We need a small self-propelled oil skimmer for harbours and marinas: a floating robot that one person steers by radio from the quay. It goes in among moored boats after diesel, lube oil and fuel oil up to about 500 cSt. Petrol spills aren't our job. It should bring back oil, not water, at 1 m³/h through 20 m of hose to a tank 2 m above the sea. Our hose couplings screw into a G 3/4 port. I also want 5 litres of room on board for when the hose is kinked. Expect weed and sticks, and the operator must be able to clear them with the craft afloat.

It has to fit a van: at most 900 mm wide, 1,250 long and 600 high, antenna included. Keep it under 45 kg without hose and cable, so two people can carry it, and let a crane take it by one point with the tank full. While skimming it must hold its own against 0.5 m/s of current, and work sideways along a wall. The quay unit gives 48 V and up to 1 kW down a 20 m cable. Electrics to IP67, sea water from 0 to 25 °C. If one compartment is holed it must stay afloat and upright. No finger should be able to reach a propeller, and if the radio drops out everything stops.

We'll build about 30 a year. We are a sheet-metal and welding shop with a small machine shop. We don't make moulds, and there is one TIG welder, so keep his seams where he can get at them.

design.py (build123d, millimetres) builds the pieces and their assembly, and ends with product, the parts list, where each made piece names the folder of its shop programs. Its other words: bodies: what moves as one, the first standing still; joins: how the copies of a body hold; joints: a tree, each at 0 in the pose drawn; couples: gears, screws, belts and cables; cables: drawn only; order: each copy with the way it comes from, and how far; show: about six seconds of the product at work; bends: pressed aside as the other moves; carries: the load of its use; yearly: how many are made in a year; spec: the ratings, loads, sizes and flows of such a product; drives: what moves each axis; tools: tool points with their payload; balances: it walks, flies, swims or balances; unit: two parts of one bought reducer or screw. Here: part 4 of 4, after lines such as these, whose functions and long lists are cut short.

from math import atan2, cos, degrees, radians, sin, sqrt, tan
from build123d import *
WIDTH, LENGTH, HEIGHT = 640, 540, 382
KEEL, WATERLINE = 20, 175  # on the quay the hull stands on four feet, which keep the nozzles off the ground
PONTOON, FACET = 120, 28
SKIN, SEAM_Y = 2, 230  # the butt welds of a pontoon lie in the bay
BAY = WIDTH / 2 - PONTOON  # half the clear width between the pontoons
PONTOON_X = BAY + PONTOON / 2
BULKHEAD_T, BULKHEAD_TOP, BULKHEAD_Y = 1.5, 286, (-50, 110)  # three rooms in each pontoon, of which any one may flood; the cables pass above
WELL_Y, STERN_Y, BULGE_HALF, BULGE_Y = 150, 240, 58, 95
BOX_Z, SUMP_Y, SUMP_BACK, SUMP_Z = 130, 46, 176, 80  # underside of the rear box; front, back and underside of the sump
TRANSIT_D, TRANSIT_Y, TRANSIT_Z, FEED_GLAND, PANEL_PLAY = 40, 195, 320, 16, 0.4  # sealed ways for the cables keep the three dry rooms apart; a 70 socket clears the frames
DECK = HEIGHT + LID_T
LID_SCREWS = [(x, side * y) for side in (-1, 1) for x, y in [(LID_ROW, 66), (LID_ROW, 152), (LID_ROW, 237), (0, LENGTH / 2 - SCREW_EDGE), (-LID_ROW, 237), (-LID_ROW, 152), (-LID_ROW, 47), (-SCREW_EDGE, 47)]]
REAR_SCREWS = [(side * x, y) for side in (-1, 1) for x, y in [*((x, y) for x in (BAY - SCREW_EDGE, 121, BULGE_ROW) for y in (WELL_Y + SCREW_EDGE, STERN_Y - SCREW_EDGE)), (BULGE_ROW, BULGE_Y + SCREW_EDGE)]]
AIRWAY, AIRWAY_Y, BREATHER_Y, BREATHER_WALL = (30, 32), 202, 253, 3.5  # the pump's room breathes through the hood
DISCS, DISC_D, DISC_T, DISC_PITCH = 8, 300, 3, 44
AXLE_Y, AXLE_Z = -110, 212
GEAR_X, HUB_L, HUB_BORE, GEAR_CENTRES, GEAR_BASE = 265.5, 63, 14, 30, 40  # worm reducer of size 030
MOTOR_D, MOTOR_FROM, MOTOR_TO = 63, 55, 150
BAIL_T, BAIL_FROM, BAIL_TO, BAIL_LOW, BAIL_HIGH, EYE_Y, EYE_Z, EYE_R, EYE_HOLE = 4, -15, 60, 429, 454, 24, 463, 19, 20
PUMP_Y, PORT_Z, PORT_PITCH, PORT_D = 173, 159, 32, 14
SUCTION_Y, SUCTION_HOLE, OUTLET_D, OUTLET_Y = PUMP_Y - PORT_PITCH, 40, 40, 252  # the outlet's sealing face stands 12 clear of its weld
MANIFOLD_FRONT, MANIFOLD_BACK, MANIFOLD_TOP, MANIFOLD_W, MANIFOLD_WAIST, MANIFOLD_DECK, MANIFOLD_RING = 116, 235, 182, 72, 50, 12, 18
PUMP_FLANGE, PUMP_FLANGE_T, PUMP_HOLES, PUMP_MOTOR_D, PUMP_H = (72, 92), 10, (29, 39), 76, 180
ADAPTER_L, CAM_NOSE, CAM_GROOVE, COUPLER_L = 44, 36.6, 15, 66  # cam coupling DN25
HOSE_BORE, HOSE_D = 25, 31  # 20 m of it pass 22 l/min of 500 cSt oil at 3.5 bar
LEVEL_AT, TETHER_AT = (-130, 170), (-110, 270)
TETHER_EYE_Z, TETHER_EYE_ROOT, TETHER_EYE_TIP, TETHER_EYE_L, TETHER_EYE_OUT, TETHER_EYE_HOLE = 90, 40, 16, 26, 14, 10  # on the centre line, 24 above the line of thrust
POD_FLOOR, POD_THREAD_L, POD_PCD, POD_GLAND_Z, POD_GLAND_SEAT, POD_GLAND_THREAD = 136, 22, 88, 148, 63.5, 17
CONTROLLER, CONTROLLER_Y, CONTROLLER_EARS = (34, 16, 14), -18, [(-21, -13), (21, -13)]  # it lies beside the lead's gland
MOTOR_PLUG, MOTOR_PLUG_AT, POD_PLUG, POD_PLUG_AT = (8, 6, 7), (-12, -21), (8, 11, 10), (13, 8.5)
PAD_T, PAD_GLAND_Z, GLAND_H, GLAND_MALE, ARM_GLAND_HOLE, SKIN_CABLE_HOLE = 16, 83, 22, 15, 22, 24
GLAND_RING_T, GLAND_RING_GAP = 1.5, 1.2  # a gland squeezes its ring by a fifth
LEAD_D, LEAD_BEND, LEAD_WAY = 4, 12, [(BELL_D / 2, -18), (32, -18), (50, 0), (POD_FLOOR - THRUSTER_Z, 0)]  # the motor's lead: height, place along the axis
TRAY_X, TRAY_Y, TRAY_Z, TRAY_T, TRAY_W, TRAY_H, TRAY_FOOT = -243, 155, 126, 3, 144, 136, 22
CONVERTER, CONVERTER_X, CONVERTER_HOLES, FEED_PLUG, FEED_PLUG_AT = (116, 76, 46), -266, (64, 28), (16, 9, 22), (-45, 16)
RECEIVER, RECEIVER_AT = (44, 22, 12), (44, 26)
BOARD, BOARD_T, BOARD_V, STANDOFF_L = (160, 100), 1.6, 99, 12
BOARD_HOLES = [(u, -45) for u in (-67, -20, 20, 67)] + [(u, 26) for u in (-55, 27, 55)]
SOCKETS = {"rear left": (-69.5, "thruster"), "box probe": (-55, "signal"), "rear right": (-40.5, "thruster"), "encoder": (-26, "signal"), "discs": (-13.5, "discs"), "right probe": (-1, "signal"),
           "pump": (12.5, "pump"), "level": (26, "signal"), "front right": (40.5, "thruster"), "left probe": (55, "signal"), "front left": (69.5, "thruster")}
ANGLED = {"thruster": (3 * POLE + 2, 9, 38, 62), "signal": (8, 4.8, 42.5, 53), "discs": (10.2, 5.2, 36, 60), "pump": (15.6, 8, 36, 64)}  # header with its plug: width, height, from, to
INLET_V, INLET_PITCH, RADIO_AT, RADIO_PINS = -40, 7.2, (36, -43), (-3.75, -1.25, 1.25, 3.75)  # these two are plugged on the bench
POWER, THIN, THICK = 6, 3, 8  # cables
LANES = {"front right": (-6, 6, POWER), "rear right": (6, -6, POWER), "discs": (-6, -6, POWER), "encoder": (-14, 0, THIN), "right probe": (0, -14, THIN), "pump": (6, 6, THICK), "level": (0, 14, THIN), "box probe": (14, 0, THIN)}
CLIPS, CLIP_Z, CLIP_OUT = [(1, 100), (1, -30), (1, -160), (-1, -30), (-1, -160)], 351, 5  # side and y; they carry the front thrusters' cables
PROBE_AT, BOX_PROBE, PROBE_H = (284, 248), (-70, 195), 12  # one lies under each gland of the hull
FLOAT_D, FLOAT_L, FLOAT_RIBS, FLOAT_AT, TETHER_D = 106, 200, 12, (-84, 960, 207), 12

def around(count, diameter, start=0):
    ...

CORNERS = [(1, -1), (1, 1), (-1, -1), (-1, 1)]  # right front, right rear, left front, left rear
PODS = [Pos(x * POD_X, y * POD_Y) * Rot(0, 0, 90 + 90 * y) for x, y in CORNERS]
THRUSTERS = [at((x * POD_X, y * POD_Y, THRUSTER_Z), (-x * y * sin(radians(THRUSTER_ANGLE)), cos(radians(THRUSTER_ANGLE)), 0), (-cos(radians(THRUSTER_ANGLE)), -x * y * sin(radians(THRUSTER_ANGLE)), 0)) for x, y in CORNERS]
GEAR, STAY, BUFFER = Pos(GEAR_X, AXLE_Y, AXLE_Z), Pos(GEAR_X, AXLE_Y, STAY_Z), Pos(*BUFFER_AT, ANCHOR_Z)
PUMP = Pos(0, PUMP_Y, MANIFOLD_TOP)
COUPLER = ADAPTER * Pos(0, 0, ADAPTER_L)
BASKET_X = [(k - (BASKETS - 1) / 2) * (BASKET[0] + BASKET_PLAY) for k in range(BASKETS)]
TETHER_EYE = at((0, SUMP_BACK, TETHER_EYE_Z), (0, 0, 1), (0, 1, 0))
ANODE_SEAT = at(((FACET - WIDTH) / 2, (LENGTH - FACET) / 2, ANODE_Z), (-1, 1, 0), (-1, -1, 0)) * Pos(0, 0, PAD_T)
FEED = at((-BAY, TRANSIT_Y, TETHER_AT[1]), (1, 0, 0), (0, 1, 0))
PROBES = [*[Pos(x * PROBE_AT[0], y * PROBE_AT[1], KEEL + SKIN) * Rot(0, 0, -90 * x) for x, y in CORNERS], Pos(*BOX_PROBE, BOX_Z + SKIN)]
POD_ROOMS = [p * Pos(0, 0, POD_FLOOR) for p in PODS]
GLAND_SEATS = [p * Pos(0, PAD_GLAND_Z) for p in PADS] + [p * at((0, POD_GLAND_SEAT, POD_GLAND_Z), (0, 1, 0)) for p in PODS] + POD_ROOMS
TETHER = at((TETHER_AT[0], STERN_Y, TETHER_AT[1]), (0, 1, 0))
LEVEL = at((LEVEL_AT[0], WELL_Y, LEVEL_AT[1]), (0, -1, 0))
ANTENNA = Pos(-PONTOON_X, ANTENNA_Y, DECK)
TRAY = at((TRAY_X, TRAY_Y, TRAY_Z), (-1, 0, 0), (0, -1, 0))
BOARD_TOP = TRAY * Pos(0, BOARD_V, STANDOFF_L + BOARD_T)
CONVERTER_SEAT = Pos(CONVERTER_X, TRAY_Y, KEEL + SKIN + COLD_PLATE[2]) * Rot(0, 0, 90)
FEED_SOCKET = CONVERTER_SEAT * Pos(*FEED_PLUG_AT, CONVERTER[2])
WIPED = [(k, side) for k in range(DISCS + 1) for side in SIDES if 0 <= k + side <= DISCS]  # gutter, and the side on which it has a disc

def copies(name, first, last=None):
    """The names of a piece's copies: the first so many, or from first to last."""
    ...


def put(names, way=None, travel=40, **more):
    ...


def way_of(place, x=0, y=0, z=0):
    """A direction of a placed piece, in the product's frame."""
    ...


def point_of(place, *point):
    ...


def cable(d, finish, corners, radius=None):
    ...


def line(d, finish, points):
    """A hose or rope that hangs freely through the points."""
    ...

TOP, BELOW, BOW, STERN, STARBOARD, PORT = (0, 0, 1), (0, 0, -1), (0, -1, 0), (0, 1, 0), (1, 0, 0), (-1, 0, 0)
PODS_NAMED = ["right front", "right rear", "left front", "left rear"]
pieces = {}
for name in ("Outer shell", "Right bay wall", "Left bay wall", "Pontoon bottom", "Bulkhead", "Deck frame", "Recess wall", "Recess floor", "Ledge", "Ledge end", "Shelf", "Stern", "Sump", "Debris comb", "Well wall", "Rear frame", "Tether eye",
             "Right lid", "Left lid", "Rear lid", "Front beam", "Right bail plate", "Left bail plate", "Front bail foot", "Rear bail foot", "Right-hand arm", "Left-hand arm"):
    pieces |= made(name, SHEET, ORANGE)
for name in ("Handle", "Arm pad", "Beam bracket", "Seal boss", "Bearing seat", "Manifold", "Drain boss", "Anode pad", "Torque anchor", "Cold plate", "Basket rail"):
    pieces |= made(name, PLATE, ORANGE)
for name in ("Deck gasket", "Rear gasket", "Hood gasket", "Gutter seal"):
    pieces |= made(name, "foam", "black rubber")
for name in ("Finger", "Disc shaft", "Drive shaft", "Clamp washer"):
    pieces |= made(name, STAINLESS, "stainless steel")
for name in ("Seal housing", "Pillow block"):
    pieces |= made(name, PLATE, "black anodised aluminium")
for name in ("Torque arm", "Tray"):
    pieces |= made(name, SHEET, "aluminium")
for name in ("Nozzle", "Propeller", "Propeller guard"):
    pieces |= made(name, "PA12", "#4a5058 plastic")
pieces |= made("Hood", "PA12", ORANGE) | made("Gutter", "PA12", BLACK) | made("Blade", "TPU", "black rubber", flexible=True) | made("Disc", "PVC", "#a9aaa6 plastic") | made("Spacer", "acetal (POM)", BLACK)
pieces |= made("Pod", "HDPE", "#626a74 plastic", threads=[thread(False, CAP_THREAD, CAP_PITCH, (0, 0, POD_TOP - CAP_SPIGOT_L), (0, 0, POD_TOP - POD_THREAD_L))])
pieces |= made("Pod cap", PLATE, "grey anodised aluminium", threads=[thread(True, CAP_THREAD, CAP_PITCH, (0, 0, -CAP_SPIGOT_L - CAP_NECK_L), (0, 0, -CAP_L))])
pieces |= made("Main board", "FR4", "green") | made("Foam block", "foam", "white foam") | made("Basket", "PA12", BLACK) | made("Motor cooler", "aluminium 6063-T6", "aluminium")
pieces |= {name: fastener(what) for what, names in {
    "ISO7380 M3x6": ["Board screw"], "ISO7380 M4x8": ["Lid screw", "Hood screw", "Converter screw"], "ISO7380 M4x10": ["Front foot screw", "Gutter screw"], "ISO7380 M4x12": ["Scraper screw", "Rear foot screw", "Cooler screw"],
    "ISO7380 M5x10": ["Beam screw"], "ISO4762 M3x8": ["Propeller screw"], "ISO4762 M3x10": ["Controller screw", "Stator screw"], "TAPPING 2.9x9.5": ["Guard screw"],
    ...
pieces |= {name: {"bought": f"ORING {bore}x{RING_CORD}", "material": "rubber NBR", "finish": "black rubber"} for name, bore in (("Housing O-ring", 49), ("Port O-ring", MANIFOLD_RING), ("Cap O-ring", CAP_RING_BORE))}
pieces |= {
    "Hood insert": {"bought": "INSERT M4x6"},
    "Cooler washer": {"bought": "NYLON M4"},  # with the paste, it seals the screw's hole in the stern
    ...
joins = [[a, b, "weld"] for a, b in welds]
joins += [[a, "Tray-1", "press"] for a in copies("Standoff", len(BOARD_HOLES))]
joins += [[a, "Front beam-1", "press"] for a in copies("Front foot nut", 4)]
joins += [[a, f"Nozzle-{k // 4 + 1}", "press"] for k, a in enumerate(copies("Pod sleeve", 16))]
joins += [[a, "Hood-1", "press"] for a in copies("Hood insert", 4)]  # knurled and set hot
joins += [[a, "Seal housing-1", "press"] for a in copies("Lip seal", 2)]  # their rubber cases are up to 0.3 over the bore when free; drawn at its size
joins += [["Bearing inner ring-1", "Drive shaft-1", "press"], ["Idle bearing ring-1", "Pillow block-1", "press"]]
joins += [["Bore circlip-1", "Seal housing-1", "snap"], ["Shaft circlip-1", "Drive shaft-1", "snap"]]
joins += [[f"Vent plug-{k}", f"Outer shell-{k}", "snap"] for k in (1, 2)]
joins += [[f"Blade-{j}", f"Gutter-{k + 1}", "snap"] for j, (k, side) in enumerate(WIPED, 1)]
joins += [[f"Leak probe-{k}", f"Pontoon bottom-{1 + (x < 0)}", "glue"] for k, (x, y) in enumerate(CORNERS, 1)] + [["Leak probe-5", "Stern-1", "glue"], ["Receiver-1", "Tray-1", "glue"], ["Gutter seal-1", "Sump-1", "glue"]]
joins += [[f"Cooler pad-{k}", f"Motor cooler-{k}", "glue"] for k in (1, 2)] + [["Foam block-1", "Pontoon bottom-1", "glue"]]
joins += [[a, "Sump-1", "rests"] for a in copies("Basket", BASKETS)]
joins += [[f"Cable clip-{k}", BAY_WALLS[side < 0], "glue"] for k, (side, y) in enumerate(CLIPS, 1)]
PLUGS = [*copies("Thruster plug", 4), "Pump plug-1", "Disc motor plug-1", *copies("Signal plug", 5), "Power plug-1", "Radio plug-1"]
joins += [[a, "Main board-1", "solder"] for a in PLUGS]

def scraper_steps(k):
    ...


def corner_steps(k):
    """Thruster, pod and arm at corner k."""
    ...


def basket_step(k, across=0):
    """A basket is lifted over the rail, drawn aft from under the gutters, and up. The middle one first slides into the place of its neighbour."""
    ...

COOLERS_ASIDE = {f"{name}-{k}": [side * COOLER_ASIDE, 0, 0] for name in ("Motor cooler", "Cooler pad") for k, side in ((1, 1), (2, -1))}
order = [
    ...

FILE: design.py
    {"group": "sump", "steps": [put("Sump-1"), put("Basket rail-1", TOP), put("Drain boss-1", BELOW), put("Tether eye-1", STERN), put("Debris comb-1", BOW)]},
    put("@pontoon 1"), put("@rear box", PORT, 60), put("@pontoon 2", PORT, 60), put("@sump", BELOW, 300),  # then the hull is bored, tapped, tried for leaks and coated
    *[put([f"Foot stud-{k}", f"Rubber foot-{k}"], BELOW) for k in range(1, 5)],
    put("Anode-1", way_of(ANODE_SEAT, z=1)), put(copies("Anode screw", 2), way_of(ANODE_SEAT, z=1)),
    put("Vent plug-1", path=[[-50, 0, 0], [0, 0, 200]]), put("Vent plug-2", path=[[50, 0, 0], [0, 0, 200]]),
    put("Right transit-1", path=[[60, 0, 0], [0, 0, 100]]), put("Transit nut-1", path=[[-40, 0, 0], [0, 0, 100]]), put("Left transit-1", path=[[50, 0, 0], [0, 0, 100]]), put("Transit nut-2", path=[[-40, 0, 0], [0, 0, 100]]),
    put("Feed gland-1", path=[[50, 0, 0], [0, 0, 140]]), put("Feed gland nut-1", path=[[-40, 0, 0], [0, 0, 140]]),
    *[step for k, side in ((2, 1), (3, -1)) for step in (put(f"Breather-{k}", (-side, 0, 0)), put(f"Breather nut-{k}", path=[[side * 40, 0, 0], [0, 0, 70]]))],
    *[put(f"Leak probe-{k}", path=[[0, 0, 20], [-20 * x, -10 * y, 0], [0, 0, 380]]) for k, (x, y) in enumerate(CORNERS, 1)], put("Leak probe-5", TOP, 270),
    put("Foam block-1", path=[[0, 36, 0], [0, 0, 380]]), put("Gutter seal-1", path=[[0, 10, 0], [0, 0, 200]]),
    *[put(f"Cable clip-{k}", path=[[side * 20, 0, 0], [0, 0, 60]]) for k, (side, y) in enumerate(CLIPS, 1)],
    put("Level switch-1", BOW, 30), put("Level switch nut-1", STERN, 30),
    put(["Tether socket-1", "Tether plug-1"], STERN), put("Socket nut-1", BOW, 30),  # the plug is pushed in and its ring locked at the quay; here it comes with its socket
    {"group": "gearmotor", "steps": [put(["Gearmotor case-1", "Worm wheel-1", "Worm and armature-1"]), put(copies("Gearmotor nut", 2), PORT), put(copies("Gearmotor nut", 3, 4), STARBOARD),
                                     put("Torque arm-1", BELOW), put(copies("Gearmotor screw", 4), BELOW)]},
    put("Buffer-1", TOP, 240), put("@gearmotor", path=[[0, 0, 10], [0, -12, 0], [0, 0, 240]]),
    {"group": "cartridge", "steps": [put("Seal housing-1"), put("Lip seal-1", STARBOARD), put("Lip seal-2", STARBOARD), put("Drive shaft-1", PORT, 120),  # the lips are seen to lie right before the bearing hides them
                                     put(["Bearing outer ring-1", "Bearing inner ring-1"], STARBOARD, 90), put("Bore circlip-1", STARBOARD, 80), put("Shaft circlip-1", STARBOARD, 80), put("Key-1", TOP), put("Housing O-ring-1", STARBOARD, 100)]},
    put("@cartridge", PORT, 120), put(copies("Housing screw", 4), PORT), put("Buffer-2", TOP, 220), put("Buffer washer-1", TOP, 220), put("Buffer screw-1", TOP, 240),  # the reducer finds its place on the shaft before its arm is held
    *[{"group": f"cooler {k}", "steps": [put(f"Motor cooler-{k}"), put(f"Cooler pad-{k}", way)]} for k, way in ((1, PORT), (2, STARBOARD))],
    put(copies("Port O-ring", 2), TOP, 270), *[put(f"@cooler {k}", path=[[0, -19, 0], [-8 * side, 0, 0], [0, 0, 150]]) for k, side in ((1, 1), (2, -1))],
    put(["Pump-1", "Pump rotor-1"], TOP, 270, aside=COOLERS_ASIDE), put(copies("Pump screw", 4), TOP, 270),
    put(copies("Cooler washer", 4), STERN), put(copies("Cooler screw", 4), STERN),  # each cooler is pressed on the motor while its screws are tightened
    put("Strainer-1", BELOW, 90), put("Drain ring-1", BELOW), put("Drain plug-1", BELOW), put(["Bonded seal ring-1", "Bonded seal lip-1"], STERN),
    put(["Cam adapter-1", "Cam coupler-1"], STERN),  # the coupler comes off the adapter by its two levers; here they go on as one
    {"group": "pillow block", "steps": [put("Pillow block-1"), put(["Idle bearing ring-1", "Idle bearing ball-1"], PORT)]},
    {"group": "disc bank", "steps": [put("Disc shaft-1"), put("Clamp washer-1", PORT, 60), put("Disc spring-1", PORT, 60), put("Clamp nut-1", PORT, 60),
                                     *[put(name, STARBOARD, 360) for k in range(1, DISCS + 1) for name in (f"Spacer-{k - 1}", f"Disc-{k}")[k == 1:]],
                                     put("Clamp washer-2", STARBOARD, 60), put("Disc spring-2", STARBOARD, 60), put("Clamp nut-2", STARBOARD, 60), put("@pillow block", PORT)]},
    put("@disc bank", BOW, 340), put("Cross screw-1", TOP), put(copies("Block washer", 2), TOP), put(copies("Block screw", 2), TOP),
    {"group": "board", "steps": [put("Main board-1"), put(PLUGS, PORT)]},
    {"group": "tray", "steps": [put("Tray-1"), put(copies("Standoff", len(BOARD_HOLES)), STARBOARD), put("Receiver-1", PORT), put("@board", PORT), put(copies("Board screw", len(BOARD_HOLES)), PORT)]},
    put(["Converter-1", "Feed plug-1"], path=[[0, 0, 3], [-10, 0, 0], [0, 0, 100], [15, 0, 0], [0, 0, 270]]), put(copies("Converter screw", 4), TOP, 370),  # the feed cable reaches above the deck, and is plugged in first
    put("@tray", TOP, 270), put(copies("Tray screw", 2), TOP, 270),
    *[step for k in range(1, 5) for step in corner_steps(k)],  # the cables are drawn in and plugged before caps and lids go on
    {"group": "left lid", "steps": [put("Left lid-1"), put("Antenna-1", TOP), put("Antenna nut-1", BELOW)]},
    {"group": "hood", "steps": [put("Hood-1"), put(copies("Hood insert", 4), BELOW), put("Breather nut-1", path=[[0, 0, 8], [0, AIRWAY_Y - BREATHER_Y, 0], [0, 0, -40]]), put("Breather-1", BELOW), put("Hood gasket-1", BELOW)]},
    {"group": "rear lid", "steps": [put("Rear lid-1"), put("@hood", TOP), put(copies("Hood screw", 4), BELOW)]},
    put([*copies("Deck gasket", 2), "Rear gasket-1"], TOP), put("Right lid-1", TOP), put("@left lid", TOP), put("@rear lid", TOP), put(copies("Lid screw", 2 * len(LID_SCREWS) + len(REAR_SCREWS)), TOP),
    *[scraper_steps(k) for k in range(1, DISCS + 2)],
    {"group": "bail", "steps": [put("Right bail plate-1"), put("Left bail plate-1", PORT), put("Front bail foot-1", BELOW), put("Rear bail foot-1", BELOW)]},
    {"group": "beam", "steps": [put("Front beam-1"), put(copies("Front foot nut", 4), BELOW), *[put(f"@scraper {k}", BELOW) for k in range(1, DISCS + 2)], put(copies("Scraper screw", 18), TOP), put(copies("Scraper nut", 18), BELOW, 12)]},
    put("@beam", TOP, 200), put(copies("Beam screw", 2), BOW), put(copies("Beam washer", 2), TOP),  # the gutters slide into the sponge with silicone grease
    put("Beam screw-3", path=[[-35, 0, 0], [0, 0, 60]]), put("Beam screw-4", path=[[35, 0, 0], [0, 0, 60]]),
    put("@bail", TOP), put(copies("Front foot screw", 4) + copies("Rear foot screw", 2), TOP),
    basket_step(2, BASKET_X[-1]), basket_step(1), basket_step(3),
    put("Line float-1", STERN, 200),  # threaded on the tether before its plug is fitted, and held by the grip of its bore
]

# Electrics.
# 48 V, 22 A: from the shore unit, whose latching stop button drops its contactor and so cuts every drive; by the tether (2 x 4 mm2), its connector and the feed cable to the converter.
# 24 V, 50 A: from the converter by two 6 mm2 wires to the main board, which has a fuse for each drive; all drives together take 41.5 A. Two suppressor diodes clamp the rail when a motor brakes.
# 5 V, 0.5 A: from the board's regulator, which bears 72 V, for the controller, the receiver, the Hall encoder, the level switch and the five leak probes.
# Each thruster, 5.5 A: 10 A fuse, 12 A plug, 3 x 0.75 mm2 (plus, minus, pulse) through two glands to a plug on the speed controller in its pod, and a plugged three-phase lead down the nozzle's strut.
#   The controller ramps the thrust over 3 s, so that starting and braking don't pitch the hull. While the discs turn, and until the sump is pumped out, it gives up to 60% of the thrust: 1.1 m/s, with a bow wave of 59.
# Pump, 13 A and 16 A peak: 20 A fuse, a MOSFET with shunt, a 20 A freewheel diode in a D2PAK, 45 A plug, 2 x 2.5 mm2. It runs at full voltage, so the diode works only while it starts; after 1 s at 16 A it is stopped.
#   The motor's own thermal cut-out lies in its lead; the shunt then reads no current, and the controller stops the discs.
# Disc motor, 6.5 A rated and 13 A peak: 15 A fuse, the same switch and diode, two 16 A relays which back the discs off when a jam raises the current, 15 A plug, 2 x 1.5 mm2; a three-core lead for its encoder. The worm needs no brake.
# Level switch and leak probes: a three-core lead each to the board; the front probe of each pontoon lies in parallel with its rear one. Receiver: four wires (plus, minus, commands, telemetry), and coax from the antenna.
#   The pump runs whenever the discs turn, and then until the sump is pumped out. The level switch also starts it, and slows the discs if the sump stays full. Without a radio signal the controller stops all drives.
#   A wet leak probe sounds an alarm on the handset and stops discs and pump; the thrusters stay live to bring the craft in.
ROPE_D, CORD, SIGNAL = 8, "black rubber", "grey rubber"
RISER_Y, CLIP_X = LENGTH / 2 - FACET, BAY + SKIN + CLIP_OUT


def lane(name, x):
    return (x, TRANSIT_Y + LANES[name][0], TRANSIT_Z + LANES[name][1])


def from_socket(name, top=None):
    """From a plug of the board up to that height, or on to its lane through the left transit."""
    u, kind = SOCKETS[name]
    x, y, z = point_of(BOARD_TOP, u, ANGLED[kind][3], ANGLED[kind][1] / 2)
    return [(x, y, z), (x, y, top)] if top else [(x, y, z), (x, y, lane(name, x)[2]), lane(name, -BAY - 36)]


def crossing(name, x):
    """From the board through both transits, round the back of the pump above its coolers, and so far into the right pontoon."""
    _, y, z = lane(name, x)
    behind = max(y + 28, PUMP_Y + PUMP_MOTOR_D / 2 + THIN)
    return [*from_socket(name), (-120, y, z), (-55, behind, z + 15), (55, behind, z + 15), (120, y, z), (x, y, z)]


def to_pod(k):
    """Down the pontoon's end, out through its gland, in through the pod's, and to its plug."""
    x, y = CORNERS[k]
    plug = CONTROLLER_Y + CONTROLLER[1] / 2 + POD_PLUG[2]
    return [(x * PONTOON_X, y * RISER_Y, PAD_GLAND_Z), point_of(GLAND_SEATS[k], 0, 0, GLAND_H + 18), point_of(GLAND_SEATS[k + 4], 0, 0, GLAND_H + 24), point_of(PODS[k], 0, 27, POD_GLAND_Z),
            *[point_of(POD_ROOMS[k], POD_PLUG_AT[0], plug + out, POD_PLUG_AT[1]) for out in (8, 0)]]


def motor_lead(k):
    """From the stator up the strut, through its gland, and over in a loop to its plug."""
    top = GLAND_RING_GAP + GLAND_H + LEAD_BEND + 1
    loop = [(0, 0, top), (*MOTOR_PLUG_AT, top), (*MOTOR_PLUG_AT, CONTROLLER[2] + MOTOR_PLUG[2])]
    return [point_of(THRUSTERS[k], 0, *corner) for corner in LEAD_WAY[:-1]] + [point_of(POD_ROOMS[k], *corner) for corner in loop]


def to_probe(k, along=0):
    return [point_of(PROBES[k], 0, along, PROBE_H + z) for z in (30, 0)]


def probe_link(front):
    """From a pontoon's rear probe over both bulkheads to its front one."""
    x = CORNERS[front][0] * (WIDTH / 2 - 15)
    return [*to_probe(front + 1, 8)[::-1], *[(x, y * (RISER_Y - 4), BULKHEAD_TOP + 5) for y in (1, -1)], *to_probe(front)]


def to_disc_motor(z):
    return [point_of(GEAR, 0, MOTOR_D / 2 - GEAR_CENTRES + y, z - AXLE_Z) for y in (20, 0)]


def on_tray(u, v, w):
    return point_of(TRAY, u, v, w)


def rope_leg(start):
    """One of the rope's two legs, which are twisted round each other."""
    spine = [(21, -6, 448), (23, -30, 438), (26, -56, 429), (31, -82, 421), (37, -108, 413), (45, -134, 406), (54, -160, 400), (64, -186, 395)]
    return [(x - 0.6 * ROPE_D * cos(radians(start + 103 * k)), y, z - 0.6 * ROPE_D * sin(radians(start + 103 * k))) for k, (x, y, z) in enumerate(spine)]


CONVERTER_TOP = point_of(CONVERTER_SEAT, 0, 0, CONVERTER[2])[2] - TRAY_Z
cables = [
    cable(POWER, CORD, [*crossing("front right", BAY + 45), (BAY + 45, 158, CLIP_Z), (CLIP_X, 120, CLIP_Z), (CLIP_X, -190, CLIP_Z), (PONTOON_X, -RISER_Y, 320), *to_pod(0)]),
    cable(POWER, CORD, [*crossing("rear right", BAY + 40), (PONTOON_X, RISER_Y, 310), *to_pod(1)]),
    cable(POWER, CORD, [*from_socket("front left", 340), (-BAY - 30, 62, 345), (-CLIP_X, 0, CLIP_Z), (-CLIP_X, -190, CLIP_Z), (-PONTOON_X, -RISER_Y, 320), *to_pod(2)]),
    cable(POWER, CORD, [*from_socket("rear left", TRANSIT_Z), (-BAY - 22, RISER_Y, TRANSIT_Z), (-BAY - 22, RISER_Y, 200), (-PONTOON_X, RISER_Y, 140), *to_pod(3)]),
    *[cable(LEAD_D, CORD, motor_lead(k), LEAD_BEND) for k in range(4)],
    cable(THICK, CORD, [*from_socket("pump"), lane("pump", -160), (-125, 195, 352), (-75, PUMP_Y, 346), (-PUMP_MOTOR_D / 2, PUMP_Y, 346)], 25),
    cable(POWER, CORD, [*crossing("discs", BAY + 40), (BAY + 40, -58, lane("discs", 0)[2]), *to_disc_motor(lane("discs", 0)[2])]),
    cable(THIN, SIGNAL, [*crossing("encoder", BAY + 32), (BAY + 32, -58, TRANSIT_Z), *to_disc_motor(350)]),
    cable(THICK, CORD, [point_of(TETHER, 0, 0, -16), point_of(FEED, 0, 0, BAY + TETHER_AT[0]), point_of(FEED, 0, 0, -34), (-BAY - 30, 66, 250), (-282, 66, 190), *[point_of(FEED_SOCKET, 0, 0, FEED_PLUG[2] + z) for z in (30, 0)]]),
    *[cable(5, colour, [*[point_of(BOARD_TOP, u, INLET_V, z) for z in (24, 42)], on_tray(u, CONVERTER_TOP, STANDOFF_L + BOARD_T + 42)], 15) for u, colour in ((INLET_PITCH / 2, "red rubber"), (-INLET_PITCH / 2, CORD))],
    cable(THIN, SIGNAL, [*from_socket("level"), lane("level", -168), (-168, 168, lane("level", 0)[2]), (-168, 168, 230), (LEVEL_AT[0], 195, 200), point_of(LEVEL, 0, 0, -45), point_of(LEVEL, 0, 0, -16)]),
    cable(THIN, SIGNAL, [*crossing("right probe", BAY + 32), (PONTOON_X, 200, 294), (*PROBE_AT, 294), *to_probe(1)]),
    cable(THIN, SIGNAL, [*from_socket("left probe", 298), (-PROBE_AT[0], 100, 298), (-PROBE_AT[0], PROBE_AT[1], 298), *to_probe(3)]),
    *[cable(THIN, SIGNAL, probe_link(k)) for k in (0, 2)],
    cable(THIN, SIGNAL, [*from_socket("box probe"), lane("box probe", -170), (-170, 222, 285), (-170, 222, 220), *to_probe(4)]),
    *[cable(1.4, colour, [*[point_of(BOARD_TOP, RADIO_AT[0] + u, RADIO_AT[1], z) for z in (10, 20)], *[on_tray(RADIO_AT[0] + u, RECEIVER_AT[1], w) for w in (33.6, TRAY_T + RECEIVER[2])]])
      for u, colour in zip(RADIO_PINS, ("red rubber", CORD, "white rubber", "yellow rubber"))],
    cable(THIN, CORD, [point_of(ANTENNA, 0, 0, -10), point_of(ANTENNA, 0, 0, -22), (-252, 69, DECK - 22), *[on_tray(RECEIVER_AT[0] + RECEIVER[0] / 2 + u, RECEIVER_AT[1], 9) for u in (11, 0)]]),
    line(4, CORD, [*[point_of(TETHER_EYE, TETHER_EYE_OUT, 0, z) for z in (-6, 0, 6)], (0, 215, 102), (10, 400, 125), (-20, 600, 185), *[(-90 + x, 700 + 2 * k, 199 + z) for k, (x, z) in enumerate(2 * around(6, TETHER_D + 8))]]),
    line(TETHER_D, "white plastic", [point_of(TETHER, 0, 0, 62), point_of(TETHER, 0, 0, 100), (-190, 430, 235), (-200, 540, 205), (-120, 630, 198), (-91, 690, 199), (-89, 730, 199),
                                     *[(FLOAT_AT[0], FLOAT_AT[1] + k * FLOAT_L, FLOAT_AT[2]) for k in (-0.7, -0.5, 0, 0.5, 0.6)], (-130, 1140, 196), (-220, 1195, 182),
                                     *[(x, y, WATERLINE) for x, y in ((-320, 1245), (-440, 1275), (-565, 1270), (-735, 1210), (-895, 1120), (-1050, 1010), (-1195, 885), (-1345, 790), (-1560, 720))]]),
    line(HOSE_D, "white plastic", [*[point_of(COUPLER, 0, 0, COUPLER_L + z) for z in (0, 40)], (-65, 560, 158), (-158, 715, 170), (-324, 978, 187), (-449, 1123, 197), (-603, 1312, 197), (-739, 1442, 187),
                                   *[(x, y, WATERLINE + 3) for x, y in ((-885, 1520), (-1040, 1490), (-1180, 1400), (-1295, 1265), (-1395, 1095))], (-1435, 860, 197), (-1487, 673, 197)]),
    line(ROPE_D, "#d9ae7a plastic", [(-28, EYE_Y, EYE_Z + 21), (-16, EYE_Y, EYE_Z + 6), (0, EYE_Y, EYE_Z), (15, 18, 460), *rope_leg(0), (64, -216, 389), (76, -230, 387), (87, -218, 389), *rope_leg(180)[::-1], (20, 22, 478), (0, 26, 490), (-16, 30, 481)]),
]

product = {
    "name": "Self-propelled disc oil skimmer",
    "yearly": 30,

    "pieces": pieces,
    "bodies": {
        "hull": [],
        "disc bank": ["Disc shaft-1", *copies("Disc", DISCS), *copies("Spacer", DISCS - 1), *copies("Clamp washer", 2), *copies("Disc spring", 2), *copies("Clamp nut", 2), "Bearing inner ring-1", "Shaft circlip-1",
                      "Drive shaft-1", "Cross screw-1", "Key-1", "Worm wheel-1"],
        "disc motor": ["Worm and armature-1"],
        "pump rotor": ["Pump rotor-1"],
        **{f"{name} propeller": [f"Thruster rotor-{k}", f"Propeller-{k}", *copies("Propeller screw", 2 * k - 1, 2 * k)] for k, name in enumerate(PODS_NAMED, 1)},
    },
    "joins": joins,
    "joints": [
        {"name": "discs", "type": "hinge", "on": "hull", "moves": "disc bank", "at": [0, AXLE_Y, AXLE_Z], "axis": STARBOARD},
        {"name": "disc motor", "type": "hinge", "on": "hull", "moves": "disc motor", "at": point_of(GEAR, 0, -GEAR_CENTRES, 0), "axis": TOP},
        {"name": "pump", "type": "hinge", "on": "hull", "moves": "pump rotor", "at": point_of(PUMP, 0, 0, PUMP_H / 2), "axis": TOP},
        *[{"name": f"{name} thruster", "type": "hinge", "on": "hull", "moves": f"{name} propeller", "at": point_of(p, 0, 0, 0), "axis": way_of(p, z=1)} for name, p in zip(PODS_NAMED, THRUSTERS)],
    ],
    "couples": [{"follows": "disc motor", "drive": "discs", "ratio": 50, "between": ["Worm and armature-1", "Worm wheel-1"], "unit": True}],  # the motor turns the discs, front edge down; it is listed as the follower
    "drives": [
        {"joint": "discs", "by": ["Gearmotor case-1", "Worm wheel-1"], "rated": 10, "peak": 20, "speed": 360},  # 0.38 N m x 50 at 55 percent, 60 rpm
        {"joint": "pump", "by": ["Pump-1", "Pump rotor-1"], "rated": 1.6, "peak": 2, "speed": 8700},  # the board limits it to 16 A
        *[{"joint": f"{name} thruster", "by": [f"Thruster stator-{k}", f"Thruster rotor-{k}"], "rated": 0.35, "peak": 0.5, "speed": 18000} for k, name in enumerate(PODS_NAMED, 1)],
    ],
    "bends": [[f"Blade-{j}", f"Disc-{k + (side > 0)}"] for j, (k, side) in enumerate(WIPED, 1)],
    "tools": [{"on": "Sump-1", "at": [0, BULGE_Y, SUMP_Z + SKIN], "payload_kg": 5}],  # a full sump
    "balances": True,  # it floats
    "carries": [{"on": ["Sump-1"], "newtons": 50}],
    "cables": cables,
    "order": order,
    "show": [
        {"move": {f"{name} thruster": 1080 for name in PODS_NAMED}, "seconds": 1.5, "steady": True},
        {"move": {"discs": 360, **{f"{name} thruster": 1800 for name in PODS_NAMED}}, "seconds": 2, "steady": True},
        {"move": {"discs": 900, "pump": 1800, **{f"{name} thruster": 1800 + 1080 * x for name, (x, y) in zip(PODS_NAMED, CORNERS)}}, "seconds": 3, "steady": True},
    ],
    "spec": {
        "grams": 32000,
        "volts": 48,
        "watts": 1000,
        "ip": 67,
        "mates": [["Manifold-1", "G3/4"]],
        "loads": [{"joint": "discs", "newton_metres": 20}, {"in": "Manifold-1", "bar": 3.5}, {"on": "Nozzle-1", "newtons": 37, "way": way_of(THRUSTERS[0], z=-1)}],
        "flows": [{"of": "oil", "bar": 3.5, "in": [0, SUCTION_Y, SUMP_Z + 20], "out": point_of(COUPLER, 0, 0, COUPLER_L - 5), "bore": 12},  # the pump's own ports are the narrowest, and short
                  {"of": "oil", "bar": 3.5, "in": [0, MANIFOLD_BACK - PORT_D, PORT_Z], "out": point_of(COUPLER, 0, 0, COUPLER_L - 5), "bore": 18}],
    },
}
